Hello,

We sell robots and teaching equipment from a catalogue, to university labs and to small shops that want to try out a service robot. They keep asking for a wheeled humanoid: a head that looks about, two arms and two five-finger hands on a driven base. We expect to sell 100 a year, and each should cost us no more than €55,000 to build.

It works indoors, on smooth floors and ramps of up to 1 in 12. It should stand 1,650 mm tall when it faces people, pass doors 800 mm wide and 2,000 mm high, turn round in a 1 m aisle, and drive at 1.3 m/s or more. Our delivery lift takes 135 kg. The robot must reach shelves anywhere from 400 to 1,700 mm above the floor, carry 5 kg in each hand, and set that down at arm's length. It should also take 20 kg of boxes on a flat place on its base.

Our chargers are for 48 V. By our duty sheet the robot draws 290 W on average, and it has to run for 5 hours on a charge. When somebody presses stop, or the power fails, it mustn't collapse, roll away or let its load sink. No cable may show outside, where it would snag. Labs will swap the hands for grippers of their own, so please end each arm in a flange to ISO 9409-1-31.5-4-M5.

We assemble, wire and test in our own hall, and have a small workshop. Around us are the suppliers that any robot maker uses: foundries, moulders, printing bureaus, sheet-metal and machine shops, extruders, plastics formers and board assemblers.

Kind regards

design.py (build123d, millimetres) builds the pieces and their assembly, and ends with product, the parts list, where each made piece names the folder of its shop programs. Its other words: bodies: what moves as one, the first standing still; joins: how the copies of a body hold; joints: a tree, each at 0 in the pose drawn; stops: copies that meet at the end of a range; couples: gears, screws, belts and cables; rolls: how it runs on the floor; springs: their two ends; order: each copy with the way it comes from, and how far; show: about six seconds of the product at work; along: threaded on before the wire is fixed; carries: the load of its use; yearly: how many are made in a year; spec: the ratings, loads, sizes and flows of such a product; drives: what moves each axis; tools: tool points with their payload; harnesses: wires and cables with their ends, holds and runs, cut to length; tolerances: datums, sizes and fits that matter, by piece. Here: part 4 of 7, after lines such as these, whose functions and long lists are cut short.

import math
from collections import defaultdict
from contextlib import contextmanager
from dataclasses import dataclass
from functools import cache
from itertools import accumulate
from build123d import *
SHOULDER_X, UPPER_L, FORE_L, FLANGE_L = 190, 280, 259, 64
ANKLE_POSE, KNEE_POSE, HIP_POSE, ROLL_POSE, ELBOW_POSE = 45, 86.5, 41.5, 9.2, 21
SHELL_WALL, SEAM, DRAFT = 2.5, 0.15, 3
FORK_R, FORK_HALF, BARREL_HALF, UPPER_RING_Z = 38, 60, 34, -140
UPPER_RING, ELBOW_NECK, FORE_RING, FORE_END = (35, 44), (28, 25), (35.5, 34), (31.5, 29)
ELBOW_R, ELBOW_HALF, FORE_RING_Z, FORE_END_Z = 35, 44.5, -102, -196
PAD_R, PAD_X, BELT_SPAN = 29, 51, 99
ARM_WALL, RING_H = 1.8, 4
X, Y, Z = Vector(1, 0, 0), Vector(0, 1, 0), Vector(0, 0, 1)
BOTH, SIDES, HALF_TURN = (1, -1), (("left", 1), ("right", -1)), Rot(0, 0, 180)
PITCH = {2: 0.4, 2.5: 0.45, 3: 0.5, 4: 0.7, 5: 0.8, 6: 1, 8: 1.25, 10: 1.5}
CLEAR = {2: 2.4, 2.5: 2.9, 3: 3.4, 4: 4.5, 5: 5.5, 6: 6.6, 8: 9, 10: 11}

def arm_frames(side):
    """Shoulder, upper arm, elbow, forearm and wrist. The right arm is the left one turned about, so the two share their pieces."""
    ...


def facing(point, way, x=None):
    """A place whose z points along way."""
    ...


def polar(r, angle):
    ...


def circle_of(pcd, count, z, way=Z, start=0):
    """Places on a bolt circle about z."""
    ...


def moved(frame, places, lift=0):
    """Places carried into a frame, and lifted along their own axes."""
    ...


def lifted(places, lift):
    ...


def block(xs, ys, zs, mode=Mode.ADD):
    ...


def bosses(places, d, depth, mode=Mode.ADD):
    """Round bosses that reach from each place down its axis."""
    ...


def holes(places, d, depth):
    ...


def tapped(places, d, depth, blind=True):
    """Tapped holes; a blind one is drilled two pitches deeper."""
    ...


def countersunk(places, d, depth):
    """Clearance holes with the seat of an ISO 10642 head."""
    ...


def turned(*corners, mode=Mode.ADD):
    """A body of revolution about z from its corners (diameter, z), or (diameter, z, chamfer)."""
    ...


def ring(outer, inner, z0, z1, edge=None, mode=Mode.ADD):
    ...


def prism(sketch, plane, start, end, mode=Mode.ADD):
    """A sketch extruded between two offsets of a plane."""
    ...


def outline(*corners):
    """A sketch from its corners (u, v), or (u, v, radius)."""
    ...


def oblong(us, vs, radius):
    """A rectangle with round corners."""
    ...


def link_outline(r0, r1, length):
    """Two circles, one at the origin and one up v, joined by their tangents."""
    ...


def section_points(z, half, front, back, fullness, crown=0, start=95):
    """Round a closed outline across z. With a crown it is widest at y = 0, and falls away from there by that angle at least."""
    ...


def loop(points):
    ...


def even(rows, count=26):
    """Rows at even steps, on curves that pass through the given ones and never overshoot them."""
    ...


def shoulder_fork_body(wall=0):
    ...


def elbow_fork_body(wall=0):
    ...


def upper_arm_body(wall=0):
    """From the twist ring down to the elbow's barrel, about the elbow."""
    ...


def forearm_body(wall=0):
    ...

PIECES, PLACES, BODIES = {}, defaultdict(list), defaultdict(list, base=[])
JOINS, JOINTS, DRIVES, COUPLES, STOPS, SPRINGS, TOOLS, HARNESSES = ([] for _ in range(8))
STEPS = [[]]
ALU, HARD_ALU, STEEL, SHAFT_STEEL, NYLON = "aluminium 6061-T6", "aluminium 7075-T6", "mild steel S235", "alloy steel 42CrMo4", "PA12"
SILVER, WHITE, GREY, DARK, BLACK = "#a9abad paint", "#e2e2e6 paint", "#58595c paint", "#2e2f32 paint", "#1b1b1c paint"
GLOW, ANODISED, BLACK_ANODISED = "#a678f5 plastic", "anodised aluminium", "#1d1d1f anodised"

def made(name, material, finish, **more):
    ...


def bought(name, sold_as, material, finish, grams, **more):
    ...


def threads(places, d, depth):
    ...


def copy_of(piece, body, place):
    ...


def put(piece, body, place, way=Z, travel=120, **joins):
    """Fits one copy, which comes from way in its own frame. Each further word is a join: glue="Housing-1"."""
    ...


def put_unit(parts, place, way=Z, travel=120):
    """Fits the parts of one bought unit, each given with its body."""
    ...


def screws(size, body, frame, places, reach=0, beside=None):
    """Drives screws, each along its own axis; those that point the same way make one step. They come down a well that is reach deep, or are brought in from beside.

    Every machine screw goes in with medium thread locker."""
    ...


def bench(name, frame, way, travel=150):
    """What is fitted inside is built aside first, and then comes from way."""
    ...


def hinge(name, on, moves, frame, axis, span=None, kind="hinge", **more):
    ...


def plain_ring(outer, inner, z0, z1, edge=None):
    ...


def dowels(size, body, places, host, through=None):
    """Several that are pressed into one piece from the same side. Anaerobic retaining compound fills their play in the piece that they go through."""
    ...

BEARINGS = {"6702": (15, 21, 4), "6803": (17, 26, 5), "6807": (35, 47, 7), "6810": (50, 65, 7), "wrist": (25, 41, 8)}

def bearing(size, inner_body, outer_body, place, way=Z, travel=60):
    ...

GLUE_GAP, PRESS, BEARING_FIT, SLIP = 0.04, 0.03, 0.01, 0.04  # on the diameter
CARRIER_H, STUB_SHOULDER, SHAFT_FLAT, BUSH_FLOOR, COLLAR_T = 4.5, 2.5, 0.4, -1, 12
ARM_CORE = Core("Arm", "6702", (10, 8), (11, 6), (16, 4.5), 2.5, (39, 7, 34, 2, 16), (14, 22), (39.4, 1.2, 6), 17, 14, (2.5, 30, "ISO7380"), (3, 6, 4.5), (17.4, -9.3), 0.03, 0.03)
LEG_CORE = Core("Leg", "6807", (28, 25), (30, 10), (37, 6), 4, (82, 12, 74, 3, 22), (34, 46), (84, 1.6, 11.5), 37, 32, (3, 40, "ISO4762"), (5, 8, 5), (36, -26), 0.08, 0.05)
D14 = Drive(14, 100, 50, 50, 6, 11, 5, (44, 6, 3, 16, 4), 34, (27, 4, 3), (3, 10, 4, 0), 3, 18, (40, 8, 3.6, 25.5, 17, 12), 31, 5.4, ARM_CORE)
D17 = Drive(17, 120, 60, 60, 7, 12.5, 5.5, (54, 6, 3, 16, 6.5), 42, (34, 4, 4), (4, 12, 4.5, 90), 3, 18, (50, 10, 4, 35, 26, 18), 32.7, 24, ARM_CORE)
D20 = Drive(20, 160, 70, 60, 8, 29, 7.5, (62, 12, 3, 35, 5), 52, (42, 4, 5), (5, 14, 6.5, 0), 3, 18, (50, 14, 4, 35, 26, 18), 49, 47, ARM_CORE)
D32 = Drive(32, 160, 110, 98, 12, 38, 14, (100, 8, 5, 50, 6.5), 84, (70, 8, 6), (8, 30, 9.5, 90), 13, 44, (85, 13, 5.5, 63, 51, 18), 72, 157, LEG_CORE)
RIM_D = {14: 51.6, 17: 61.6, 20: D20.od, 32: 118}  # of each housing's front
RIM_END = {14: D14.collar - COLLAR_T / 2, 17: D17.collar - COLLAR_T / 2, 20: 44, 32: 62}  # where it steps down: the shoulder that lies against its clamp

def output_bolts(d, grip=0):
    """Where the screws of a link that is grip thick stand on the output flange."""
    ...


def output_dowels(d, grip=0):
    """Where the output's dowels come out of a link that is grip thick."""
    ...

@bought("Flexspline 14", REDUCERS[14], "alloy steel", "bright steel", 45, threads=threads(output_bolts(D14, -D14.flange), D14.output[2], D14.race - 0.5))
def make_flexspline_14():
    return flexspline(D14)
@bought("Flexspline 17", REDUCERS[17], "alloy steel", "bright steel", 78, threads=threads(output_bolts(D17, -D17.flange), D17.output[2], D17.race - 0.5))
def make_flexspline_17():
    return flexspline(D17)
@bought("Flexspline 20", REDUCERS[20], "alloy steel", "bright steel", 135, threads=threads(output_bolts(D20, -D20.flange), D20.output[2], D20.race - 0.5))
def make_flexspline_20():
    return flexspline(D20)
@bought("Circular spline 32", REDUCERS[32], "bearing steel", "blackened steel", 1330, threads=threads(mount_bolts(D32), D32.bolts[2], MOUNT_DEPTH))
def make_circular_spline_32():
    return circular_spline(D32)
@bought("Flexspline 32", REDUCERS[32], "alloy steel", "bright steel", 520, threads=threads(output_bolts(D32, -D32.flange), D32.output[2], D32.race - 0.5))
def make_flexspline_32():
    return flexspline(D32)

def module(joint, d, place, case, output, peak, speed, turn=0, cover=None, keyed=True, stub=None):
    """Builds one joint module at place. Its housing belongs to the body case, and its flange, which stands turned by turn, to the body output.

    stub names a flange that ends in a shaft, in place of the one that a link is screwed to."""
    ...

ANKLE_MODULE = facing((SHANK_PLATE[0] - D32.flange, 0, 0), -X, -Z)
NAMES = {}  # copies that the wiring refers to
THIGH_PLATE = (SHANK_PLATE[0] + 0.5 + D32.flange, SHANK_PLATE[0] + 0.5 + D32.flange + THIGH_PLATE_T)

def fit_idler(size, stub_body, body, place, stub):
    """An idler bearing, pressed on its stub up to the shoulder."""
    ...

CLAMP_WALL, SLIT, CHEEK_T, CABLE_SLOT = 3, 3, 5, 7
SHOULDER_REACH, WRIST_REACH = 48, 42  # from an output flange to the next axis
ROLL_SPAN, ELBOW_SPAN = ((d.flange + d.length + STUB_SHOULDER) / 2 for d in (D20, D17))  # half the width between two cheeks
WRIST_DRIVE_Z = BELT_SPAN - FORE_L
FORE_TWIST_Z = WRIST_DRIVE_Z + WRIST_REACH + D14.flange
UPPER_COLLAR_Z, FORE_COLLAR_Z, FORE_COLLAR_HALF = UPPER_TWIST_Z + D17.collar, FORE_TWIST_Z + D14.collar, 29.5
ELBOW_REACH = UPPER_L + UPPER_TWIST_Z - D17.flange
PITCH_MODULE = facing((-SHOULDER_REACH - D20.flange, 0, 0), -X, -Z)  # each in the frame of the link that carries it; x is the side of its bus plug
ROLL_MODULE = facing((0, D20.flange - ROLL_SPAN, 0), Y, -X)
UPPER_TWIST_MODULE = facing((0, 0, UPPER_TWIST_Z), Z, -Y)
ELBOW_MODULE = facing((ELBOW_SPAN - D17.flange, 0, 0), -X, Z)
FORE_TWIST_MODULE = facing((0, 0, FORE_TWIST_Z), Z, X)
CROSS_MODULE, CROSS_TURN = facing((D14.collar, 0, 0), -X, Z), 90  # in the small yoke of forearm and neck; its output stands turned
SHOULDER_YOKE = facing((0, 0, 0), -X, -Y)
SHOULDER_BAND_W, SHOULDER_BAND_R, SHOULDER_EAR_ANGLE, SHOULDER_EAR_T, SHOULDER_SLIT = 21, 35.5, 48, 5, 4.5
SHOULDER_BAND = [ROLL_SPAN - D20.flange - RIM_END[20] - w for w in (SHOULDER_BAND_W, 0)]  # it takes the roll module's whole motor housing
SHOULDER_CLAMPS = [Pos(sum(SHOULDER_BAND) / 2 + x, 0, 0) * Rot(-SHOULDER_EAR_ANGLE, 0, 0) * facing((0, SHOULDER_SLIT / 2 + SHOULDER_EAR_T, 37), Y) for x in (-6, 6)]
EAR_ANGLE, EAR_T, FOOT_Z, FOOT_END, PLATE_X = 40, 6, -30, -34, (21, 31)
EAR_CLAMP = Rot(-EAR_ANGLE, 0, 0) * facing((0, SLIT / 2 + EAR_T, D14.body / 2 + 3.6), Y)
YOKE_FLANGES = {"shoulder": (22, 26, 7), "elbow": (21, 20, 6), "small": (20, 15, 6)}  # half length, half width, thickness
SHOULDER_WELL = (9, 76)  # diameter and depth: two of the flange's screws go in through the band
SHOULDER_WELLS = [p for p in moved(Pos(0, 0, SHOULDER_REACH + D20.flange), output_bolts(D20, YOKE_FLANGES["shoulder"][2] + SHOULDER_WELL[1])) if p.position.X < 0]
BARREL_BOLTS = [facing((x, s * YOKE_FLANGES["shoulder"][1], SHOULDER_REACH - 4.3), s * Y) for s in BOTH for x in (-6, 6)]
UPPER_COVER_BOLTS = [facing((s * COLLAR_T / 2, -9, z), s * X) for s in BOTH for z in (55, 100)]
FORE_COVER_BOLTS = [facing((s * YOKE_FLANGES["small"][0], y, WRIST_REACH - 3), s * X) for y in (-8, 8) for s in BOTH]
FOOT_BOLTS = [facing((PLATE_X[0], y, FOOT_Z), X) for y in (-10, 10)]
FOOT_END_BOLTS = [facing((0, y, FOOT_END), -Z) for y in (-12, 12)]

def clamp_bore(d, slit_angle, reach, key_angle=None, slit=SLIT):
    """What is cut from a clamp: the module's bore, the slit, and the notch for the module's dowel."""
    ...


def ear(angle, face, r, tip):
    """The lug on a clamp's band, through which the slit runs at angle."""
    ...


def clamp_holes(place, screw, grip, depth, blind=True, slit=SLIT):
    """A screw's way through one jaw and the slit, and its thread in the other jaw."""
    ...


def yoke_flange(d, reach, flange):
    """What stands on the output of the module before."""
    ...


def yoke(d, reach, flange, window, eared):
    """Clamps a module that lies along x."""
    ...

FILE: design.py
@made("Shoulder yoke", HARD_ALU, BLACK_ANODISED)
def make_shoulder_yoke():
    (_, wide, thick), r, (back, front) = YOKE_FLANGES["shoulder"], SHOULDER_BAND_R, SHOULDER_BAND
    key = (ARM_CORE.key[0] + 0.05) / 2
    with BuildPart() as part:
        with BuildSketch(Plane.YZ.offset(back)) as side:
            Circle(r)
            Rectangle(2 * wide, SHOULDER_REACH, align=(Align.CENTER, Align.MIN))
            add(ear(SHOULDER_EAR_ANGLE, SHOULDER_SLIT / 2 + SHOULDER_EAR_T, r, r + 5.5))
            fillet([v for v in side.vertices() if v.Y > 1 and abs(math.hypot(v.X, v.Y) - r) < 0.01], 3.2)
            add(clamp_bore(D20, 90 - SHOULDER_EAR_ANGLE, r + 10, slit=SHOULDER_SLIT), mode=Mode.SUBTRACT)
            add(oblong((-9.5, 9.5), (33, SHOULDER_REACH - thick), 3.2), mode=Mode.SUBTRACT)
        extrude(amount=SHOULDER_BAND_W)
        prism(oblong((front - 7, front + 3), (-key, key), 1.5), Plane.XY, -r, 0, Mode.SUBTRACT)  # for the module's dowel
        yoke_flange(D20, SHOULDER_REACH, YOKE_FLANGES["shoulder"])
        holes(SHOULDER_WELLS, *SHOULDER_WELL)
        for place in SHOULDER_CLAMPS:
            clamp_holes(place, 4, SHOULDER_EAR_T, 7, slit=SHOULDER_SLIT)
        holes(lifted(SHOULDER_CLAMPS, 10), 8, 10)
        tapped(BARREL_BOLTS, 3, 6)
    return part.part


ELBOW_CLAMP = facing((0, -YOKE_FLANGES["elbow"][1], 37), -Y)


@made("Elbow yoke", HARD_ALU, BLACK_ANODISED)
def make_elbow_yoke():
    wide = YOKE_FLANGES["elbow"][1]
    with BuildPart() as part:
        yoke(D17, ELBOW_REACH, YOKE_FLANGES["elbow"], (5, 45), False)
        clamp_holes(ELBOW_CLAMP, 4, wide - SLIT / 2, 10)
        tapped([turn * p for turn in (Pos(), HALF_TURN) for p in UPPER_COVER_BOLTS[:2]], 3, COLLAR_T, blind=False)
    return part.part


@made("Small yoke", HARD_ALU, BLACK_ANODISED)
def make_small_yoke():
    """Carries the wrist's pitch module in each forearm, and the nodding module in the neck."""
    with BuildPart() as part:
        yoke(D14, WRIST_REACH, YOKE_FLANGES["small"], (6, 28), True)
        with BuildSketch(Plane.YZ.offset(-COLLAR_T / 2)):
            add(outline((-16, FOOT_END, 2), (16, FOOT_END, 2), (21, -18), (-21, -18)))
            add(clamp_bore(D14, 90, 1, -90), mode=Mode.SUBTRACT)
        extrude(amount=COLLAR_T)
        prism(oblong((-15, 15), (FOOT_END, FOOT_Z + 4), 2), Plane.YZ, COLLAR_T / 2, PLATE_X[0])
        block((COLLAR_T / 2, PLATE_X[0]), (-5, 5), (FOOT_END, 0), Mode.SUBTRACT)
        clamp_holes(EAR_CLAMP, 3, EAR_T, 8)
        tapped(FORE_COVER_BOLTS, 3, 6)
        tapped(FOOT_BOLTS, 4, 8)
        tapped(FOOT_END_BOLTS, 3, 7)
    return part.part


UPPER_LUG, FORE_LUG = (16, 9), (17, 13)  # half width of a collar's end, and of its pair of screws
UPPER_DRIVE_LUG, FORE_DRIVE_LUG = (22, 17), (24, 19.5)  # half width of its driven end, and of the pair of dowels that takes the joint's torque there
UPPER_SLIT = ARM_CORE.key[0] + 0.3  # on the idler's side; the module's dowel stands in it
UPPER_CLAMP, FORE_CLAMP = facing((UPPER_LUG[0], 34.5, 0), X), facing((9, 28.4, 0), X)
UPPER_LUG_BOLTS = [facing((x * UPPER_LUG[1], s * ROLL_SPAN, 0), s * Y) for s in (-1, 1) for x in BOTH]
FORE_LUG_BOLTS = [facing((s * FORE_COLLAR_HALF, y * FORE_LUG[1], 0), s * X) for s in BOTH for y in BOTH]
UPPER_LUG_DOWELS = [facing((x * UPPER_DRIVE_LUG[1], -ROLL_SPAN, 0), -Y) for x in BOTH]
FORE_LUG_DOWELS = [facing((FORE_COLLAR_HALF, y * FORE_DRIVE_LUG[1], 0), X) for y in BOTH]


@made("Upper arm collar", HARD_ALU, BLACK_ANODISED)
def make_upper_arm_collar():
    r = D17.body / 2 + CLAMP_WALL
    with BuildPart() as part:
        with BuildSketch() as plan:
            Circle(r)
            Rectangle(2 * UPPER_LUG[0], ROLL_SPAN, align=(Align.CENTER, Align.MIN))
            Rectangle(2 * UPPER_DRIVE_LUG[0], ROLL_SPAN, align=(Align.CENTER, Align.MAX))
            fillet([v for v in plan.vertices() if abs(math.hypot(v.X, v.Y) - r) < 0.01 and abs(v.Y) > 1], 2.2)
            add(clamp_bore(D17, 90, ROLL_SPAN + 1, slit=UPPER_SLIT), mode=Mode.SUBTRACT)
        extrude(amount=COLLAR_T / 2, both=True)
        clamp_holes(UPPER_CLAMP, 4, UPPER_LUG[0] - UPPER_SLIT / 2, 9, slit=UPPER_SLIT)
        tapped(UPPER_LUG_BOLTS, 4, 6)
        holes(lifted(UPPER_LUG_DOWELS, CHEEK_T), *D20.dowels[:2])
    return part.part


@made("Forearm collar", HARD_ALU, BLACK_ANODISED)
def make_forearm_collar():
    with BuildPart() as part:
        with BuildSketch():
            Circle(D14.body / 2 + CLAMP_WALL)
            Rectangle(FORE_COLLAR_HALF, 2 * FORE_LUG[0], align=(Align.MAX, Align.CENTER))
            Rectangle(FORE_COLLAR_HALF, 2 * FORE_DRIVE_LUG[0], align=(Align.MIN, Align.CENTER))
            Rectangle(2 * FORE_CLAMP.position.X, FORE_CLAMP.position.Y + 3.2, align=(Align.CENTER, Align.MIN))
            add(clamp_bore(D14, 90, 40, 180), mode=Mode.SUBTRACT)
        extrude(amount=COLLAR_T / 2, both=True)
        clamp_holes(FORE_CLAMP, 3, FORE_CLAMP.position.X - SLIT / 2, 9, blind=False)
        tapped(FORE_LUG_BOLTS, 3, 11.5, blind=False)
        holes(lifted(FORE_LUG_DOWELS, CRANK_T), *D17.dowels[:2])
    return part.part


FORK_COVER_BOLTS = [facing((x, -ROLL_SPAN - CHEEK_T, 14.5), -Y) for x in (-7.5, 7.5)]
CRANK_Z, CRANK_T = (-40, -32), 4.5
ELBOW_COVER_BOLTS = [facing((x, s * y, z), X) for s in (-1, 1) for x, y, z in ((ELBOW_SPAN + CHEEK_T, 7, 21), (FORE_COLLAR_HALF + CRANK_T, 7, -76))]


def idler_seat(place):
    """The drive's crossed roller bearing locates the joint; the idler's outer ring floats in this bore."""
    holes([place], BEARINGS["6803"][1], CHEEK_T)


def shoulder_cheek(foot):
    bottom = UPPER_COLLAR_Z - COLLAR_T / 2
    with BuildSketch() as side:
        add(Pos(0, bottom) * link_outline(foot, 28, -bottom))
        split(bisect_by=Plane.XZ.offset(-bottom), keep=Keep.BOTTOM)
    prism(side.sketch, Plane.XZ, ROLL_SPAN, ROLL_SPAN + CHEEK_T)
    countersunk(moved(Pos(0, 0, UPPER_COLLAR_Z), UPPER_LUG_BOLTS[:2], CHEEK_T), 4, CHEEK_T)
    tapped(FORK_COVER_BOLTS, 3, CHEEK_T, blind=False)


@made("Shoulder drive cheek", HARD_ALU, BLACK_ANODISED)
def make_shoulder_drive_cheek():
    with BuildPart() as part:
        shoulder_cheek(UPPER_DRIVE_LUG[0])
        holes(moved(Pos(0, 0, UPPER_COLLAR_Z), UPPER_LUG_DOWELS, CHEEK_T), D20.dowel_hole, CHEEK_T)
        holes([facing((0, -ROLL_SPAN, 0), Y)], D20.pilot, CHEEK_T)
        prism(oblong((-CABLE_SLOT / 2, CABLE_SLOT / 2), (-56, 0), 3.2), Plane.XZ, 0, FORK_HALF, Mode.SUBTRACT)
        countersunk(moved(ROLL_MODULE, output_bolts(D20, CHEEK_T)), 5, CHEEK_T)
        holes(moved(ROLL_MODULE, output_dowels(D20, CHEEK_T)), D20.dowel_hole, CHEEK_T)
    return part.part


@made("Shoulder idler cheek", HARD_ALU, BLACK_ANODISED)
def make_shoulder_idler_cheek():
    with BuildPart() as part:
        shoulder_cheek(UPPER_LUG[0])
        idler_seat(facing((0, -ROLL_SPAN, 0), Y))
    return part.part


def elbow_cheek(foot):
    """Cranked inward below the elbow, where the forearm narrows."""
    bottom = FORE_COLLAR_Z - COLLAR_T / 2
    prism(Pos(0, bottom) * link_outline(foot, 26, -bottom), Plane.YZ, FORE_COLLAR_HALF, ELBOW_SPAN + CHEEK_T)
    block((0, 60), (-40, 40), (bottom - 30, bottom), Mode.SUBTRACT)
    block((0, ELBOW_SPAN), (-40, 40), (CRANK_Z[1], 40), Mode.SUBTRACT)
    block((FORE_COLLAR_HALF + CRANK_T, 60), (-40, 40), (bottom, CRANK_Z[0]), Mode.SUBTRACT)
    countersunk(moved(Pos(0, 0, FORE_COLLAR_Z), FORE_LUG_BOLTS[:2], CRANK_T), 3, CRANK_T)
    tapped(ELBOW_COVER_BOLTS, 3, CHEEK_T, blind=False)


@made("Elbow drive cheek", HARD_ALU, BLACK_ANODISED)
def make_elbow_drive_cheek():
    with BuildPart() as part:
        elbow_cheek(FORE_DRIVE_LUG[0])
        holes(moved(Pos(0, 0, FORE_COLLAR_Z), FORE_LUG_DOWELS, CRANK_T), D17.dowel_hole, CRANK_T)
        holes([facing((ELBOW_SPAN, 0, 0), -X)], D17.pilot, CHEEK_T)
        prism(oblong((-CABLE_SLOT / 2, CABLE_SLOT / 2), (-66, 0), 3.2), Plane.YZ, 0, ELBOW_HALF, Mode.SUBTRACT)
        countersunk(moved(ELBOW_MODULE, output_bolts(D17, CHEEK_T)), 4, CHEEK_T)
        holes(moved(ELBOW_MODULE, output_dowels(D17, CHEEK_T)), D17.dowel_hole, CHEEK_T)
    return part.part


@made("Elbow idler cheek", HARD_ALU, BLACK_ANODISED)
def make_elbow_idler_cheek():
    with BuildPart() as part:
        elbow_cheek(FORE_LUG[0] + 1)
        idler_seat(facing((ELBOW_SPAN, 0, 0), -X))
    return part.part


# ---- Wrist: a toothed belt under the forearm's pad pitches the cross barrel at half the speed of its module; in the barrel a gear motor swings the hand's yoke.
# Each axis is rated 10.5 N m: 5 kg held level in the hand, with the hand itself, ask 10.
DRIVE_PULLEY_D, PULLEY_D, PULLEY_X, BELT_W, BELT_T = 24.3, 49.8, (34.2, 45.2), 9, 1.9  # 5MGT, 16 and 32 teeth
PULLEY_STUB, PULLEY_FLAT, WRIST_RATED = (15, 8), 6.5, 10.5
BELT_TAKE_UP, FOOT_SINK, JACK_DROP = 2, 4.2, 19.5
JACK_TIP = math.sqrt((D14.od / 2) ** 2 - (JACK_DROP - 2 + 0.6 * PITCH[4]) ** 2)
JACK_SCREWS = [facing((PLATE_X[0] + 3.5, s * (PAD_R - ARM_WALL), BELT_SPAN - JACK_DROP), s * Y) for s in BOTH]  # they wedge the plate off the reducer, and so tension the belt
CROSS_R, CROSS_HALF, CROSS_LUG, CROSS_LID, SWING_D, SWING_PCD = 18, 36.5, 20, 2.5, 32, 12
GEARHEAD_L, SWING_MOTOR, SWING_BOARD_D, SWING_LEAD = 47, (30, 15), 31, polar(12, 125)
SWING_BOARD_AT, SWING_PADS_X = facing((0, GEARHEAD_L + SWING_MOTOR[1] + 2 - CROSS_HALF, 0), Y, X), {"J1": 8.5, "J2": 4.25, "J3": -12}
SWING_BOARD_BOLTS, CROSS_LID_BOLTS = circle_of(24, 2, 0, Z, 90), [facing((16.4, CROSS_HALF - CROSS_LID, z), Y) for z in (-9.8, 9.8)]
WRIST_BEARING_X, HUB_PCD, HUB_BORE = PLATE_X[0] + 1.5, 18, 12
WRIST_PITCH, WRIST_SWING = (-90, 90), (-45, 45)  # past 45 of pitch the controller narrows the outward swing, to 15 at 90, so that the legs clear the belt case
LEG_Y, LEG_R, YOKE_BASE, TOOL_FLANGE_D, TOOL_RECESS_D, WRIST_BUSH, LEAD_GROOVE = (37, 43), 11, 8, 44, 20, (10, 12, 4), (4.6, 4)
HAND_LEAD_D, LEAD_CLAMP_Z = 2.6, -35
TOOL_BOLTS = circle_of(31.5, 4, -FLANGE_L, Z, 45)  # bolt circle and recess 20 H7 of ISO 9409-1-31.5-4-M5; unlike there, the threads are in the hand
TOOL_PIN = Pos(31.5 / 2, 0, -FLANGE_L)  # its locating pin, 5 H7
HUB_BOLTS = moved(facing((CROSS_LUG, 0, 0), X), circle_of(HUB_PCD, 4, 0, Z, 45))
SWING_BOLTS = moved(facing((0, -LEG_Y[0], 0), -Y), circle_of(SWING_PCD, 4, 0, Z, 45))
SWING_DOWELS = moved(facing((0, -LEG_Y[0], 0), -Y, X), circle_of(SWING_PCD, 2, 0))
SWING_DOWEL_HOLE = 3 + ARM_CORE.dowel_play
SWING_SET_SCREWS, SWING_SOCKET = [facing((CROSS_LUG, y, 0), X) for y in (-31, -24)], 6.2  # their tips stand in sockets in the gearhead's bearing flange
REAR_LEG_BOLTS = [facing((x, LEG_Y[0], YOKE_BASE / 2 - FLANGE_L), Y) for x in (-6, 6)]
PAD_BOLTS = [facing((PLATE_X[0], y, 48), -X) for y in (-8, 8)]


@made("Wrist plate", HARD_ALU, BLACK_ANODISED)
def make_wrist_plate():
    r, thick = PAD_R - ARM_WALL, PLATE_X[1] - PLATE_X[0]
    with BuildPart() as part:
        prism(link_outline(r, r, BELT_SPAN), Plane.YZ, *PLATE_X)
        slots = [(0, 0, D14.od + 0.1, thick)] + [(p.position.Y, FOOT_Z, width, depth) for p in FOOT_BOLTS for width, depth in ((CLEAR[4], thick), (8, FOOT_SINK))]
        for y, z, width, depth in slots:  # the plate slides on these to tension the belt
            with BuildSketch(Plane.YZ.offset(PLATE_X[1])), Locations((y, BELT_SPAN + z)):
                SlotCenterToCenter(BELT_TAKE_UP, width, rotation=90)
            extrude(amount=-depth, mode=Mode.SUBTRACT)
        holes([facing((PLATE_X[1], 0, 0), X)], BEARINGS["wrist"][1] + GLUE_GAP, PLATE_X[1] - WRIST_BEARING_X)
        holes([facing((PLATE_X[1], 0, 0), X)], BEARINGS["wrist"][1] - 4, thick)
        holes(PAD_BOLTS, CLEAR[3], thick)
        tapped(JACK_SCREWS, 4, 16, blind=False)
    return part.part


@made("Wrist hub", SHAFT_STEEL, "blackened steel")
def make_wrist_hub():
    journal, _, width = BEARINGS["wrist"]
    shoulder = WRIST_BEARING_X - CROSS_LUG
    with BuildPart() as part:
        turned((HUB_BORE, 0), (journal + 4, 0, 0.3), (journal + 4, shoulder), (journal + BEARING_FIT, shoulder), (journal + BEARING_FIT, shoulder + width, 0.4), (HUB_BORE, shoulder + width))
        holes(circle_of(HUB_PCD, 4, shoulder + width, Z, 45), CLEAR[3], shoulder + width)
    return part.part


@made("Wrist drive flange", HARD_ALU, "aluminium")
def make_wrist_drive_flange():
    """The output flange of the wrist's pitch module: it ends in a hollow stub with a flat, for the small pulley."""
    (outer, bore), (stub, length), face = ARM_CORE.tube, PULLEY_STUB, -D14.flange
    with BuildPart() as part:
        turned((outer + GLUE_GAP, 0), (bore, 0), (bore, face - length + 4), (stub - 2.5, face - length), (stub - SLIP, face - length, 0.3), (stub - SLIP, face), (D14.hub + 2, face, 0.3), (D14.hub + 2, -0.5), (D14.hub - 1, -0.5),
               (D14.hub - 1, 0), (D14.pilot - GLUE_GAP, 0), (D14.pilot - GLUE_GAP, 4, 0.3), (outer + GLUE_GAP, 4, 0.3))
        block((PULLEY_FLAT, stub), (-stub, stub), (face - length, face - 0.2), Mode.SUBTRACT)
        countersunk(output_bolts(D14), 3, D14.flange)
        holes(output_dowels(D14), D14.dowel_hole, D14.flange)
    return part.part


@bought("Drive pulley", "timing pulley 5MGT, 16 teeth, for 9 mm belt, flanged, bore 15 with a flat", "steel", "blackened steel", 22)
def make_drive_pulley():
    """z is the wrist's x. The teeth of both pulleys are drawn smooth"""
    (low, high), (bore, length), flange = PULLEY_X, PULLEY_STUB, DRIVE_PULLEY_D + 4
    with BuildPart() as part:
        turned((bore, low), (flange, low), (flange, low + 0.8), (DRIVE_PULLEY_D, low + 0.8), (DRIVE_PULLEY_D, high - 0.8), (flange, high - 0.8), (flange, high), (bore + 4, high), (bore, high - 2))
        block((PULLEY_FLAT + GLUE_GAP / 2, bore / 2 + 1), (-4, 4), (low, low + length))
    return part.part


@bought("Wrist pulley", "timing pulley 5MGT, 32 teeth, for 9 mm belt, bored for the hub", "aluminium", "aluminium", 42)
def make_wrist_pulley():
    (low, high), face = PULLEY_X, WRIST_BEARING_X + BEARINGS["wrist"][2]
    with BuildPart() as part:
        turned((HUB_BORE, face), (29, face), (29, face + 1), (34, face + 1), (34, low), (PULLEY_D, low), (PULLEY_D, high - 0.5), (28, high - 0.5), (28, face + 5), (HUB_BORE, face + 5))
        holes(circle_of(HUB_PCD, 4, face + 5, Z, 45), CLEAR[3], 5)
    return part.part


@bought("Wrist belt", "timing belt 320-5MGT-9, polyurethane with carbon cords", "polyurethane rubber", "black rubber", 10)
def make_wrist_belt():
    low = (sum(PULLEY_X) - BELT_W) / 2
    with BuildPart() as part:
        for more, mode in ((BELT_T, Mode.ADD), (0.05, Mode.SUBTRACT)):
            prism(link_outline(PULLEY_D / 2 + more, DRIVE_PULLEY_D / 2 + more, BELT_SPAN), Plane.YZ, low, low + BELT_W, mode)
    return part.part


def cross_frame(side):
    """In both wrists the barrel's lid lies to the rear."""
    return arm_frames(side)[4] * Rot(90 - 90 * side, 0, 0)


def cross_outline():
    return belted((0, 0, CROSS_R), *[(CROSS_LUG - 4, z, 4) for z in (-10, 10)])


@made("Wrist barrel", HARD_ALU, BLACK_ANODISED)
def make_wrist_barrel():
    with BuildPart() as part:
        prism(cross_outline(), Plane.XZ, CROSS_LID - CROSS_HALF, CROSS_HALF)
        holes([facing((0, CROSS_HALF, 0), Y)], SWING_D, 2 * CROSS_HALF)
        prism(oblong((8, CROSS_LUG - 1), (-3.6, 3.6), 3.3), Plane.XZ, -CROSS_HALF, -2, Mode.SUBTRACT)  # the bus's way from the hub to the board
        holes([facing((CROSS_LUG, 0, 0), X)], HUB_BORE, 8)
        tapped(HUB_BOLTS, 3, 8, blind=False)
        tapped(SWING_SET_SCREWS, 4, 6, blind=False)
        tapped(CROSS_LID_BOLTS, 3, 6)
    return part.part


@made("Wrist barrel lid", HARD_ALU, BLACK_ANODISED)
def make_wrist_barrel_lid():
    """With the hollow stub on which the idler leg turns, and through which the hand's lead leaves."""
    stub = [facing((0, LEG_Y[0] + WRIST_BUSH[2], 0), Y)]
    with BuildPart() as part:
        prism(cross_outline(), Plane.XZ, -CROSS_HALF, CROSS_LID - CROSS_HALF)
        bosses(stub, WRIST_BUSH[0] - SLIP, WRIST_BUSH[2] + 1)
        holes(stub, 7, 10)
        countersunk(lifted(CROSS_LID_BOLTS, CROSS_LID), 3, CROSS_LID)
    return part.part


SWING_GEAR_MOTOR = "brushless gear motor 48 V: flat motor 30 x 15, 0.06 N m, on a high-torque planetary gearhead 32 x 47, four stages, 256 to 1, 12 N m, peak 16, with output flange"


@bought("Swing actuator case", SWING_GEAR_MOTOR, "steel", BLACK, 245, threads=threads(moved(SWING_BOARD_AT, SWING_BOARD_BOLTS), 2, 5))
def make_swing_actuator_case():
    with BuildPart() as part:
        bosses([facing((0, -CROSS_HALF, 0), -Y)], SWING_D - SLIP, GEARHEAD_L)
        bosses(lifted([SWING_BOARD_AT], -2), *SWING_MOTOR)
        bosses(moved(SWING_BOARD_AT, SWING_BOARD_BOLTS), 4, 2)
        holes(moved(SWING_BOARD_AT, SWING_BOARD_BOLTS), 2, 5)
        holes([facing((0, -CROSS_HALF, 0), -Y)], 20.1, 8.6)
        holes(SWING_SET_SCREWS, 4 + SLIP, SWING_SOCKET)
    return part.part


@bought("Swing actuator output", SWING_GEAR_MOTOR, "steel", "blackened steel", 24, threads=threads(SWING_BOLTS, 3, 7))
def make_swing_actuator_output():
    with BuildPart() as part:
        bosses([facing((0, -LEG_Y[0], 0), -Y)], 20, 9)
        holes(SWING_BOLTS, 3, 7.5)
        holes(SWING_DOWELS, 3, 5)
    return part.part


@made("Swing driver board", "FR4", "green")
def make_swing_driver_board():
    with BuildPart() as board:
        ring(SWING_BOARD_D, 0, 0, 1)
        holes(lifted(SWING_BOARD_BOLTS, 1), 2.2, 1)
        holes([Pos(*SWING_LEAD, 1)], 3, 1)  # the motor's leads rise through this
    return board.part


@made("Wrist yoke", HARD_ALU, BLACK_ANODISED)
def make_wrist_yoke():
    with BuildPart() as part:
        block((-LEG_R, LEG_R), (-LEG_Y[1], LEG_Y[0]), (-FLANGE_L, YOKE_BASE - FLANGE_L))
        bosses([Pos(0, 0, YOKE_BASE - FLANGE_L)], TOOL_FLANGE_D, YOKE_BASE)
        holes([facing((0, 0, -FLANGE_L), -Z)], TOOL_RECESS_D, 3)
        countersunk(lifted(TOOL_BOLTS, YOKE_BASE), 5, YOKE_BASE)
        holes(lifted([TOOL_PIN], YOKE_BASE), 5, YOKE_BASE)
        block((-LEG_R, LEG_R), (-LEG_Y[1], -LEG_Y[0]), (-FLANGE_L, 0), Mode.SUBTRACT)
        tapped(REAR_LEG_BOLTS + moved(HALF_TURN, REAR_LEG_BOLTS), 4, 8)
        block((-LEAD_GROOVE[0] / 2, LEAD_GROOVE[0] / 2), (-LEG_Y[0], LEG_Y[0]), (YOKE_BASE - FLANGE_L - LEAD_GROOVE[1] + 0.5, 0), Mode.SUBTRACT)
        holes([Pos(0, 0, YOKE_BASE - FLANGE_L)], 12, YOKE_BASE)
    return part.part


def wrist_leg():
    with BuildSketch() as side:
        Circle(LEG_R)
        Rectangle(2 * LEG_R, FLANGE_L, align=(Align.CENTER, Align.MAX))
    prism(side.sketch, Plane.XZ, *LEG_Y)
    countersunk(moved(HALF_TURN, REAR_LEG_BOLTS, LEG_Y[1] - LEG_Y[0]), 4, LEG_Y[1] - LEG_Y[0])


@made("Wrist drive leg", HARD_ALU, BLACK_ANODISED)
def make_wrist_drive_leg():
    cap = [facing((0, -LEG_Y[1] - 7, 0), -Y)]
    with BuildPart() as part:
        wrist_leg()
        bosses(cap, 2 * LEG_R, 7)
        holes(cap, 18, 7.6)
        holes(lifted(SWING_BOLTS, 6), CLEAR[3], 6)
        holes(lifted(SWING_DOWELS, 6), SWING_DOWEL_HOLE, 6)
    return part.part

@made("Wrist idler leg", HARD_ALU, BLACK_ANODISED)
def make_wrist_idler_leg():
    """The hand's lead lies in a groove down its outside, and passes through it into the yoke."""
    half, foot = LEAD_GROOVE[0] / 2, YOKE_BASE - FLANGE_L
    with BuildPart() as part:
        wrist_leg()
        holes([facing((0, -LEG_Y[1], 0), -Y)], WRIST_BUSH[1], LEG_Y[1] - LEG_Y[0])
        prism(oblong((-half, half), (foot, -LEG_R), half - 0.1), Plane.XZ, LEG_Y[1] - LEAD_GROOVE[1], LEG_Y[1], Mode.SUBTRACT)
        prism(oblong((-half, half), (foot, foot + 14), half - 0.1), Plane.XZ, *LEG_Y, Mode.SUBTRACT)
    return part.part


@made("Wrist cable cover", NYLON, BLACK)
def make_wrist_cable_cover():
    """Caps the idler's stub, and runs out over the groove, where its saddle clamps the lead"""
    face, end = LEG_Y[1] + GLUE_GAP, YOKE_BASE - FLANGE_L - 1
    half, floor, clamp = LEAD_GROOVE[0] / 2 - 0.1, LEAD_GROOVE[1] - LEG_Y[1], (LEAD_CLAMP_Z - 3, LEAD_CLAMP_Z + 3)
    with BuildPart() as part:
        prism(Pos(0, end + 4) * link_outline(4, LEG_R - 2, -end - 4), Plane.XZ, face, face + 5)
        prism(outline((-face - 4.9, -16), (-face - 2.4, -32), (-face - 2.4, end), (-face - 6, end), (-face - 6, -16)), Plane.YZ, -LEG_R, LEG_R, Mode.SUBTRACT)
        prism(outline((-face, 4), (-face - 3.3, 4), (-face - 3.3, -15), (-face, -30)), Plane.YZ, -4, 4, Mode.SUBTRACT)
        block((-half, half), (-face - 0.5, floor - 0.3), clamp)
        block((-HAND_LEAD_D / 2, HAND_LEAD_D / 2), (floor - HAND_LEAD_D, floor), clamp, Mode.SUBTRACT)
    return part.part


@bought("Wrist bush", "wrapped plain bush 10 x 12 x 4, PTFE lined", "steel and PTFE", "bronze", 1)
def make_wrist_bush():
    bore, outside, length = WRIST_BUSH
    return plain_ring(outside + PRESS, bore, 0, length, 0.3)


# ---- Arm: covers. Some are a front half that, turned about the limb, is the back half too
FORK_SLOT_Z, ELBOW_SLOT_Z, ELBOW_BEND, ELBOW_CROOK, COVER_FLOOR = -47, -ELBOW_R - 2, 120, 28, 3
FORK_FIELD = (21, 14, 110, 1.2)  # upper and lower radius, length, height
STRAP_X, STRAP_Z, STRAP_T = 30, -126, 3
STRAP_BOLTS = [facing((s * STRAP_X, -7.5, STRAP_Z), s * X) for s in BOTH]


def cover_bosses(places, inside, length=40):
    """Bosses from the wall to a bracket, with the screw's head sunk deep in them."""
    for place in places:
        add(inside & place * Solid.make_cylinder(4.4, length))
    holes(lifted(places, length), CLEAR[3], length)
    holes(lifted(places, length), 6.2, length - COVER_FLOOR)


def front_half():
    block((-200, 200), (-SEAM, 200), (-400, 400), Mode.SUBTRACT)


@made("Shoulder barrel cover", NYLON, SILVER)
def make_shoulder_barrel_cover():
    with BuildPart() as part:
        for r, mode in ((FORK_R - 0.2, Mode.ADD), (FORK_R - 0.2 - ARM_WALL, Mode.SUBTRACT)):
            with BuildSketch(Plane.YZ):
                Circle(r)
                Rectangle(2 * r, SHOULDER_REACH - 0.2, align=(Align.CENTER, Align.MIN))
            extrude(amount=BARREL_HALF, both=True, mode=mode)
        cover_bosses(BARREL_BOLTS, Solid.make_box(60, 2 * FORK_R - 2, SHOULDER_REACH - 0.2, Plane((-30, 1 - FORK_R, 0))))
    return part.part


@made("Shoulder fork cover", NYLON, SILVER)
def make_shoulder_fork_cover():
    with BuildPart() as field:  # raised on the cheek, and running out toward the ring
        add(Pos(0, -FORK_FIELD[3], 0) * Rot(0.5, 0, 0) * shoulder_fork_body())
        prism(HALF_TURN * link_outline(*FORK_FIELD[:3]), Plane.XZ, 0, 2 * FORK_HALF, Mode.INTERSECT)
    with BuildPart() as part:
        add([shoulder_fork_body(), field.part])
        add(shoulder_fork_body(ARM_WALL), mode=Mode.SUBTRACT)
        prism(oblong((-BARREL_HALF - 2, BARREL_HALF + 2), (FORK_SLOT_Z, 60), 6), Plane.YZ, -60, 60, Mode.SUBTRACT)
        front_half()
        cover_bosses(FORK_COVER_BOLTS + STRAP_BOLTS, shoulder_fork_body(ARM_WALL / 2))
    return part.part


@made("Seam strap", ALU, "aluminium")
def make_seam_strap():
    with BuildPart() as part:
        prism(oblong((-12, 12), (-4.5, 4.5), 2), Plane.XY, 0, STRAP_T)
        tapped([Pos(s * STRAP_BOLTS[0].position.Y, 0, STRAP_T) for s in BOTH], 3, STRAP_T, blind=False)
    return part.part


def twist_ring(size, radius):
    with BuildPart() as part:
        prism(oblong((-size[0], size[0]), (-size[1], size[1]), radius), Plane.XY, -RING_H / 2, RING_H / 2)
        prism(oblong((2.5 - size[0], size[0] - 2.5), (2.5 - size[1], size[1] - 2.5), radius - 2.5), Plane.XY, -RING_H, RING_H, Mode.SUBTRACT)
        front_half()
    return part.part


@made("Upper arm ring", NYLON, "#6a55c8 plastic")
def make_upper_arm_ring():
    return twist_ring(UPPER_RING, 15)


@made("Forearm ring", NYLON, "#6a55c8 plastic")
def make_forearm_ring():
    return twist_ring(FORE_RING, 7)


@made("Upper arm cover", NYLON, SILVER)
def make_upper_arm_cover():
    with BuildPart() as part:
        add(upper_arm_body())
        add(upper_arm_body(ARM_WALL), mode=Mode.SUBTRACT)
        front_half()
        cover_bosses(UPPER_COVER_BOLTS, upper_arm_body(ARM_WALL / 2))
        block((-COLLAR_T / 2 - 0.4, COLLAR_T / 2 + 0.4), (-7, 7), (-ELBOW_R - 1, -20), Mode.SUBTRACT)  # room for the boss over the module's dowel
    return part.part


ELBOW_COVER_GRIPS = (2.8, 4.6)  # from the cheek to the skin, at the elbow and lower down
ELBOW_COVER_SEATS = [(turn * place, grip) for turn, places in ((Pos(), ELBOW_COVER_BOLTS[:2]), (HALF_TURN, ELBOW_COVER_BOLTS[2:])) for place, grip in zip(places, ELBOW_COVER_GRIPS)]


def elbow_fork_cover(crook):
    """A throat with a closed floor runs round the elbow's barrel. At the front its lip is bevelled, for the upper arm when the elbow is fully bent."""
    def throat(wall):
        gap, floors = ELBOW_SPAN - 3.5 + wall, [(0, ELBOW_SLOT_Z, 8)] + [(ELBOW_BEND - 90, -ELBOW_CROOK, 13)] * crook
        return [Rot(lean, 0, 0) * extrude(Plane.XZ * oblong((-gap, gap), (z - wall, 80), r + wall), 80, both=True, mode=Mode.PRIVATE) for lean, z, r in floors]

    with BuildPart() as floor:
        add(throat(ARM_WALL))
        for s in BOTH:
            block((s * (FORE_COLLAR_HALF - 0.5), s * 60), (-27, 27), (-100, 100), Mode.SUBTRACT)  # the cheeks pass it
        Cylinder(D17.od / 2 + 1.2, 3 * ELBOW_HALF, rotation=(0, 90, 0), mode=Mode.SUBTRACT)
    with BuildPart() as room:
        add(elbow_fork_body(ARM_WALL))
        add(floor.part, mode=Mode.SUBTRACT)
    with BuildPart() as part:
        add(elbow_fork_body())
        front_half()
        add([room.part, *throat(0)], mode=Mode.SUBTRACT)
        for place, grip in ELBOW_COVER_SEATS:
            bosses(lifted([place], grip - 0.8), 9, grip - 0.8)
            countersunk(lifted([place], grip), 3, grip)
            holes(lifted([place], grip + 3), 6.8, 3)
    return part.part


@made("Elbow fork cover", NYLON, SILVER)
def make_elbow_fork_cover():
    return elbow_fork_cover(True)


@made("Elbow back cover", NYLON, SILVER)
def make_elbow_back_cover():
    return elbow_fork_cover(False)


def forearm_cover(side):
    with BuildPart() as part:
        add(forearm_body())
        add(forearm_body(ARM_WALL), mode=Mode.SUBTRACT)
        block((-200, 200), (side * SEAM, -side * 200), (-400, 400), Mode.SUBTRACT)
        cover_bosses([p for p in moved(Pos(0, 0, WRIST_DRIVE_Z), FORE_COVER_BOLTS) if side * p.position.Y > 0], forearm_body(ARM_WALL / 2))
        prism(Pos(0, -FORE_L) * link_outline(PAD_R + 0.3, PAD_R + 0.3, BELT_SPAN), Plane.YZ, PLATE_X[0] - 0.3, PAD_X, Mode.SUBTRACT)
        block((PLATE_X[0] - 0.3, PAD_X), (-60, 60), (FORE_END_Z, WRIST_DRIVE_Z - 8), Mode.SUBTRACT)
        holes([facing((0, 0, WRIST_DRIVE_Z), X)], D14.od + 1, D14.length + 1.5 - D14.collar)  # room for the module's lid
    return part.part


@made("Forearm front cover", NYLON, SILVER)
def make_forearm_front_cover():
    return forearm_cover(-1)


@made("Forearm back cover", NYLON, SILVER)
def make_forearm_back_cover():
    return forearm_cover(1)


PAD_RIM_X, PAD_INSET, PAD_BRIDGES = PAD_X - 4, 2.5, (BELT_SPAN - 27, 27)


@made("Belt case", NYLON, "#c4c6c8 paint")
def make_belt_case():
    with BuildPart() as part:
        prism(link_outline(PAD_R, PAD_R, BELT_SPAN), Plane.YZ, PLATE_X[0], PAD_RIM_X)
        fillet(part.edges().group_by(Axis.X)[-1], 2)
        for r, low, high in ((PAD_R - ARM_WALL + 0.25, PLATE_X[0], PULLEY_X[1] + 0.2), (PAD_R - 4.5, PLATE_X[1], PAD_X)):
            prism(link_outline(r, r, BELT_SPAN), Plane.YZ, low, high, Mode.SUBTRACT)
    return part.part


@made("Forearm pad", NYLON, GREY)
def make_forearm_pad():
    r = PAD_R - PAD_INSET
    with BuildPart() as part:
        prism(link_outline(r, r, BELT_SPAN), Plane.YZ, PAD_RIM_X, PAD_X)
        fillet(part.edges().group_by(Axis.X)[-1], 3)
        prism(link_outline(r - 2.5, r - 2.5, BELT_SPAN), Plane.YZ, PAD_RIM_X, PAD_X - 1.5, Mode.SUBTRACT)
        feet = lifted(PAD_BOLTS, PLATE_X[0] - PLATE_X[1])
        bosses(feet, 7, PAD_X - 1 - PLATE_X[1])
        holes(feet, 2.3, 11)
        for z in PAD_BRIDGES:  # for cable ties
            block((PAD_RIM_X - 1, PAD_X - 1), (1.1, 3.1), (z - 3.5, z + 3.5))
            block((PAD_RIM_X + 0.8, PAD_X - 1.5), (1.1, 3.1), (z - 1.7, z + 1.7), Mode.SUBTRACT)
    return part.part


def fit_small_yoke(joint, place, body, output, peak, speed, stub=None):
    """The yoke on the module before it, and the cross module in its clamp."""
    NAMES[f"{joint} yoke"] = put("Small yoke", body, place, -Z, 30)
    screws("ISO4762 M3x14", body, place * Pos(0, 0, WRIST_REACH + D14.flange), output_bolts(D14, YOKE_FLANGES["small"][2]))
    with bench(f"{joint} module", place, X, 90):
        module(joint, D14, place * CROSS_MODULE, body, output, peak, speed, CROSS_TURN, stub=stub)
    screws("ISO4762 M3x16", body, place, [EAR_CLAMP])
    clamp(NAMES[f"{joint} yoke"], D14)


def clamp(collar, d):
    JOINS.append([collar, f"Motor housing {d.size}-{len(PLACES[f'Motor housing {d.size}'])}", "clamp"])


def fit_arm(name, side):
    shoulder, upper, elbow, fore, wrist = arm_frames(side)
    link1, link2, link3, link4, link5, link6, hand, pulley = (f"{name} {link}" for link in ("shoulder", "upper arm", "elbow link", "forearm", "lower forearm", "wrist", "hand", "wrist drive"))
    hinge(f"{name} shoulder pitch", "torso", link1, shoulder, -side * X, (-170, 170))
    hinge(f"{name} shoulder roll", link1, link2, shoulder, -Y, (-10 - ROLL_POSE, 150 - ROLL_POSE))
    hinge(f"{name} arm twist", link2, link3, upper * UPPER_TWIST_MODULE, side * Z, (-160, 160))
    hinge(f"{name} elbow", link3, link4, elbow, -side * X, (-ELBOW_POSE, ELBOW_BEND - ELBOW_POSE))  # as far as the slot in the fork's cover lets it bend
    hinge(f"{name} forearm twist", link4, link5, fore * FORE_TWIST_MODULE, side * Z, (-160, 160))
    hinge(f"{name} wrist pitch", link5, link6, wrist, -side * X, WRIST_PITCH)
    hinge(f"{name} wrist swing", link6, hand, wrist, Y, WRIST_SWING)

    # shoulder barrel
    barrel = shoulder * SHOULDER_YOKE
    carrier = put("Shoulder yoke", link1, barrel, -Z, 30)
    screws("ISO4762 M5x16", link1, shoulder * PITCH_MODULE, output_bolts(D20, YOKE_FLANGES["shoulder"][2]), 80)
    with bench(f"{name} shoulder roll module", shoulder, -Y):
        module(f"{name} shoulder roll", D20, shoulder * ROLL_MODULE, link1, link2, 110, 150, -ROLL_POSE, "Arm idler cover")
        fit_idler("6803", link1, link2, upper * facing((0, ROLL_SPAN, 0), Y), "Arm idler cover")
    screws("ISO7380 M4x16", link1, barrel, SHOULDER_CLAMPS)
    clamp(carrier, D20)
    put("Shoulder barrel cover", link1, barrel, -X, 110)
    screws("ISO4762 M3x8", link1, barrel, lifted(BARREL_BOLTS, COVER_FLOOR), 20)

    # shoulder fork
    collar_at = upper * Pos(0, 0, UPPER_COLLAR_Z)
    cheek = put("Shoulder drive cheek", link2, upper, -Y, 30)
    screws("ISO10642 M5x14", link2, upper * ROLL_MODULE, output_bolts(D20, CHEEK_T))
    with bench(f"{name} arm twist module", upper, Y):
        module(f"{name} arm twist", D17, upper * UPPER_TWIST_MODULE, link2, link3, 37, 180)
        collar = put("Upper arm collar", link2, collar_at, Z, 60)
        clamp(collar, D17)
        screws("ISO4762 M4x25", link2, collar_at, [UPPER_CLAMP])
    dowels("{}x{}".format(*D20.dowels), link2, moved(collar_at, UPPER_LUG_DOWELS, CHEEK_T - D20.dowels[1]), collar, cheek)
    put("Shoulder idler cheek", link2, upper * HALF_TURN, -Y, 30)
    screws("ISO10642 M4x10", link2, collar_at, lifted(UPPER_LUG_BOLTS, CHEEK_T))

    # elbow
    carrier = put("Elbow yoke", link3, elbow, -Z, 30)
    screws("ISO4762 M4x14", link3, upper * UPPER_TWIST_MODULE, output_bolts(D17, YOKE_FLANGES["elbow"][2]))
    with bench(f"{name} shoulder front cover", upper, -Y, 90):
        front = put("Shoulder fork cover", link2, upper)
        for s in BOTH:
            put("Seam strap", link2, upper * facing((s * (STRAP_X - STRAP_T), 0, STRAP_Z), s * X, Y), X, 30)
        screws("ISO4762 M3x6", link2, upper, lifted(STRAP_BOLTS, COVER_FLOOR))
    back = put("Shoulder fork cover", link2, upper * HALF_TURN, -Y, 90)
    screws("ISO4762 M3x6", link2, upper * HALF_TURN, lifted(STRAP_BOLTS, COVER_FLOOR))
    screws("ISO4762 M3x6", link2, upper, lifted(FORK_COVER_BOLTS, COVER_FLOOR) + moved(HALF_TURN, FORK_COVER_BOLTS, COVER_FLOOR))
    for turn, half in ((Pos(), front), (HALF_TURN, back)):
        put("Upper arm ring", link2, upper * turn * Pos(0, 0, UPPER_RING_Z), -Y, 70, glue=half)
    with bench(f"{name} elbow module", elbow, X, 100):
        module(f"{name} elbow", D17, elbow * ELBOW_MODULE, link3, link4, 37, 180, side * ELBOW_POSE, "Arm idler cover")
        fit_idler("6803", link3, link4, fore * facing((-ELBOW_SPAN, 0, 0), -X), "Arm idler cover")
    screws("ISO7380 M4x30", link3, elbow, [ELBOW_CLAMP])
    clamp(carrier, D17)
    for turn in (Pos(), HALF_TURN):
        put("Upper arm cover", link3, elbow * turn, -Y, 70)
        screws("ISO4762 M3x8", link3, elbow * turn, lifted(UPPER_COVER_BOLTS, COVER_FLOOR), 28)

    # elbow fork
    collar_at = fore * Pos(0, 0, FORE_COLLAR_Z)
    cheek = put("Elbow drive cheek", link4, fore, X, 30)
    screws("ISO10642 M4x14", link4, fore * ELBOW_MODULE, output_bolts(D17, CHEEK_T))
    with bench(f"{name} forearm twist module", fore, -Z, 80):
        module(f"{name} forearm twist", D14, fore * FORE_TWIST_MODULE, link4, link5, 19, 200)
        collar = put("Forearm collar", link4, collar_at, Z, 60)
        clamp(collar, D14)
        screws("ISO4762 M3x16", link4, collar_at, [FORE_CLAMP])
    dowels("{}x{}".format(*D17.dowels), link4, moved(collar_at, FORE_LUG_DOWELS, CRANK_T - D17.dowels[1]), collar, cheek)
    put("Elbow idler cheek", link4, fore * HALF_TURN, X, 30)
    screws("ISO10642 M3x10", link4, collar_at, lifted(FORE_LUG_BOLTS, CRANK_T))
    for piece, turn in zip(("Elbow fork cover", "Elbow back cover")[::side], (Pos(), HALF_TURN)):
        half = put(piece, link4, fore * turn, -Y, 70)
        screws("ISO10642 M3x8", link4, fore * turn, [place * Pos(0, 0, grip) for place, grip in ELBOW_COVER_SEATS])
        put("Forearm ring", link4, fore * turn * Pos(0, 0, FORE_RING_Z), -Y, 70, glue=half)

    # lower forearm and wrist
    drive_at, across, hand_at = fore * Pos(0, 0, WRIST_DRIVE_Z), facing((0, 0, 0), X, Z), wrist * Rot(0, 0, 90 - 90 * side)
    fit_small_yoke(f"{name} wrist pitch", drive_at, link5, pulley, 18, 150, "Wrist drive flange")
    DRIVES[-1]["rated"] = WRIST_RATED  # the module's 5.4 N m, doubled by the belt
    cross = cross_frame(side)
    with bench(f"{name} wrist", wrist, X, 80):
        plate = put("Wrist plate", link5, wrist)
        rings = bearing("wrist", link6, link5, wrist * across * Pos(0, 0, WRIST_BEARING_X))
        put("Wrist hub", link6, wrist * across * Pos(0, 0, CROSS_LUG), -Z, 30, press=rings[0])
        with bench(f"{name} cross barrel", wrist, -X, 40):
            put("Wrist barrel", link6, cross)
            case, output = put_unit([("Swing actuator case", link6), ("Swing actuator output", hand)], cross, -Y, 80)
            screws("ISO4026 M4x6", link6, cross, lifted(SWING_SET_SCREWS, 6 - SWING_SOCKET))
            NAMES[f"{name} swing board"] = put("Swing driver board", link6, cross * SWING_BOARD_AT, Z, 20)
            screws("ISO4762 M2x5", link6, cross * SWING_BOARD_AT, lifted(SWING_BOARD_BOLTS, 1), 5)
            put("Wrist barrel lid", link6, cross, Y, 20)
            screws("ISO10642 M3x8", link6, cross, lifted(CROSS_LID_BOLTS, CROSS_LID))
            dowels("3x10", hand, moved(hand_at, SWING_DOWELS, -5), output)
        driven = put("Wrist pulley", link6, wrist * across, Z, 30)
        screws("ISO4762 M3x20", link6, wrist, lifted(HUB_BOLTS, 15.5))
    JOINS.append([rings[1], plate, "glue"])
    screws("ISO4762 M4x12", link5, drive_at, lifted(FOOT_BOLTS, PLATE_X[1] - PLATE_X[0] - FOOT_SINK))
    screws("ISO10642 M3x8", pulley, drive_at * CROSS_MODULE, output_bolts(D14))
    driver = put("Drive pulley", pulley, drive_at * CROSS_MODULE * Rot(0, 0, CROSS_TURN) * Pos(0, 0, D14.collar) * Rot(180, 0, 0), Z, 30, glue=f"Wrist drive flange-{len(PLACES['Wrist drive flange'])}")
    belt = copy_of("Wrist belt", link5, wrist)
    STEPS[-1].append({"put": [belt], "in_place": "wound"})  # the endless belt goes on with the drive pulley while the plate is slack, and is then tensioned
    screws("ISO4026 M4x6", link5, wrist, lifted(JACK_SCREWS, JACK_TIP + 6 - PAD_R + ARM_WALL))
    hinge(pulley, link5, pulley, drive_at, -side * X, [math.copysign(math.ceil(abs(end) * PULLEY_D / DRIVE_PULLEY_D), end) for end in WRIST_PITCH])
    COUPLES.insert(-1, {"follows": pulley, "drive": f"{name} wrist pitch", "between": [driver, driven], "belt": belt})
    COUPLES[-1]["drive"] = pulley
    DRIVES.append({"joint": f"{name} wrist swing", "by": [case, output], "rated": WRIST_RATED, "peak": 16, "speed": 150})  # 0.06 N m x 256 x 0.7; no brake: without current a loaded hand sinks against the drag of the gearing
    put("Forearm front cover", link5, fore, -Y, 60)
    put("Forearm back cover", link5, fore, Y, 60)
    screws("ISO4762 M3x8", link5, drive_at, lifted(FORE_COVER_BOLTS, COVER_FLOOR), 20)
    put("Belt case", link5, wrist, X, 40)
    put("Forearm pad", link5, wrist, X, 40)
    screws("TAPPING 2.9x19", link5, wrist, PAD_BOLTS)
    put("Wrist drive leg", hand, hand_at, -Y, 30)
    screws("ISO4762 M3x12", hand, hand_at, lifted(SWING_BOLTS, 5.4))
    with bench(f"{name} wrist idler", hand_at, Y, 30):
        leg = NAMES[f"{name} wrist idler leg"] = put("Wrist idler leg", hand, hand_at * HALF_TURN)
        put("Wrist bush", hand, hand_at * facing((0, LEG_Y[0], 0), Y), Z, 20, press=leg)
    NAMES[f"{name} swing actuator"] = case


# ---- Hand. A finger's frame lies on its knuckle, with the back of the hand toward +x and the finger down z.
# Six like screw actuators drive it, each by a yoke on a lever of 8 mm: one pulls each finger shut, one swings the thumb's base across the palm, and one in the thumb bends it at its root.
# In each digit a pin beside the root draws a slider along the bone, whose far yoke curls the tip. The screws lock themselves
KNUCKLE_X, KNUCKLES = 2.5, {"index": (-29, -213, -4), "middle": (-8.5, -218, -1), "ring": (12.5, -215, 3), "little": (33, -207, 7)}  # y, z and spread
FINGERS = {finger: Pos(KNUCKLE_X, y, z) * Rot(spread, 0, 0) for finger, (y, z, spread) in KNUCKLES.items()}
PHALANX_L, FINGER_HALF, FINGER_EDGE, FORK_GAP, FORK_DEPTH, TONGUE = 31, 6.5, 2, 3.75, 10, 3.6
HINGE_PIN, PIN_GRIP, PIVOT_BORE = 3, 0.08, 3.2  # in nylon a pin's seat is tight, and a pivot has play
PIN_SEAT = HINGE_PIN - PIN_GRIP
KNUCKLE_BORE, LINK_SLIT, LINK_T, BONE_SLIT, BONE_WEB_X, CUTTER_R = 3.03, 1.1, 1.5, 1.7, 4.3, 1.5
BEND, LEVER, CRANK, LUG_R, EYE_R = 76, 8, 5.2, 3, 4.4
DRIVE_PIN, KNUCKLE_PIN, TIP_PIN = polar(LEVER, 180 + BEND / 2), polar(CRANK, -BEND / 2), polar(CRANK, 180 + BEND / 2)  # x, z; the last from the fingertip's joint
ROD_SLOT, YOKE_SLOT, YOKE_R, SLIDER_HALF = HINGE_PIN + 0.2, HINGE_PIN + 0.15, 2.8, 3
LINK_ENDS = (KNUCKLE_PIN, (TIP_PIN[0], TIP_PIN[1] - PHALANX_L))
BONE_CIRCLES = [(0, 0, 6.5), (*DRIVE_PIN, 3.8), (0, -PHALANX_L, 5.5)]
ROD_X, CASE_HALF, CASE_Z, KNUCKLE_SHANK, PALM_END = (DRIVE_PIN[0] - LEVER) / 2, 6, (13, 53), (3.4, 23), 9.5
FINGER_PAD, PALM_PAD_AT, PALM_PAD = (13, 7, 1.5), facing((-12.6, 9, -166), -X, Y), (40, 36, 3)
HAND_SOCKET_Z, HAND_SPIGOT, ADAPTER_PORT_Z = -104, (26, 11), -89
HAND_BOLTS = [facing((s * HAND_SPIGOT[0] / 2, 0, HAND_SOCKET_Z - 6), s * X) for s in BOTH]
HAND_BOARD_AT, HAND_BOARD_SIZE, HAND_BOARD_BOLTS = facing((7.8, 1, -167.5), -X, -Y), (66, 30), [Pos(x, -11.5) for x in (-9, 9)]
HAND_PORT_Y, HAND_PORTS = 14, {"J1": -4.2, "J2": 7.4, **{f"J{k}": x for k, x in enumerate((-29, -22, -15, 15, 22, 29), 3)}}
PALM_SPLIT, PALM_COVER_GRIP = -7, 2
PALM_BOLTS = [facing((PALM_SPLIT, y, z), -X) for y, z in ((-17.7, -190), (21, -190), (33.5, -138))]
THUMB_POST, THUMB_HUB_Z, THUMB_HUB_R, THUMB_AXLE = Pos(-12, -26, -131), (-13, 9), 9.5, (4, 40)
THUMB_REACH, THUMB_BALL_R, THUMB_L, THUMB_SPLIT, THUMB_BUSH = 21, 12.5, 70, 8, (4.5, 6)
THUMB_OPPOSED, THUMB_TURN, THUMB_SPREADS, THUMB_SPREAD, THUMB_CURL = 176, 27, (4, 64), 14, 24  # its heading when fully opposed, and its pose and range
THUMB_BASE = THUMB_POST * Rot(0, 0, THUMB_OPPOSED + THUMB_TURN)
THUMB_ROOT = Pos(THUMB_REACH, 0, 0) * Rot(0, -THUMB_SPREAD, 0)  # in the base
THUMB_TIP_AT = Pos(0, 0, -THUMB_L) * Rot(0, THUMB_CURL, 0)
THUMB_SWING_DRIVE = THUMB_POST * facing((0, 0, 4), Y, -X)
THUMB_RANGE, THUMB_CRANK, THUMB_TIP_CRANK, THUMB_GUIDE = [spread - THUMB_SPREAD for spread in THUMB_SPREADS], 5.8, 6.8, (-4.9, 1.05)
THUMB_MID, THUMB_TIP_RATIO = sum(THUMB_RANGE) / 2, round(THUMB_CRANK / THUMB_TIP_CRANK, 2)  # in the middle of its range all its levers stand square to it
THUMB_PINS = [(0, 0), polar(LEVER, THUMB_MID), polar(THUMB_CRANK, 180 + THUMB_MID)]  # the root's pivot, and the pins of the rod and the slider
THUMB_TIP_PIN = tuple(Vector(0, -THUMB_L) + polar(THUMB_TIP_CRANK, -THUMB_TIP_RATIO * THUMB_MID))[:2]
THUMB_PAD_AT = Pos(-4.1, 0, -19) * Rot(0, -97, 0)
WRIST_CAMERA_AT = Pos(-40, 0, -92) * Rot(0, 18, 0)
WRIST_CAMERA_BOLTS = [facing((0, y, 5), X) for y in (-10, 10)]
GRASP = (-35, 0, -185)  # the middle of what the fingers close on


def pin_at(x, z, y=FINGER_HALF):
    return facing((x, y, z), Y)


def cross_holes(spots, d):
    holes([pin_at(*spot, 15) for spot in spots], d, 30)


def belted(*circles):
    """The outline of a band round circles (u, v, radius), which are given anticlockwise."""
    ways = [math.degrees(math.atan2(b[1] - a[1], b[0] - a[0]) - math.acos((a[2] - b[2]) / math.dist(a[:2], b[:2]))) for a, b in zip(circles, circles[1:] + circles[:1])]
    on = lambda circle, angle: Vector(circle[:2]) + polar(circle[2], angle)
    with BuildSketch() as sketch:
        with BuildLine():
            for k, circle in enumerate(circles):
                Line(on(circles[k - 1], ways[k - 1]), on(circle, ways[k - 1]))
                ThreePointArc(on(circle, ways[k - 1]), on(circle, ways[k - 1] + (ways[k] - ways[k - 1]) % 360 / 2), on(circle, ways[k]))
        make_face()
    return sketch.sketch


def digit(*rows):
    """A finger's skin, lofted up z through rows: height, half width, inner x, outer x, fullness."""
    return Solid.make_loft([loop([Vector(p.Y, -p.X, p.Z) for p in section_points(*row, start=90)[::2]]) for row in even(rows, 14)])
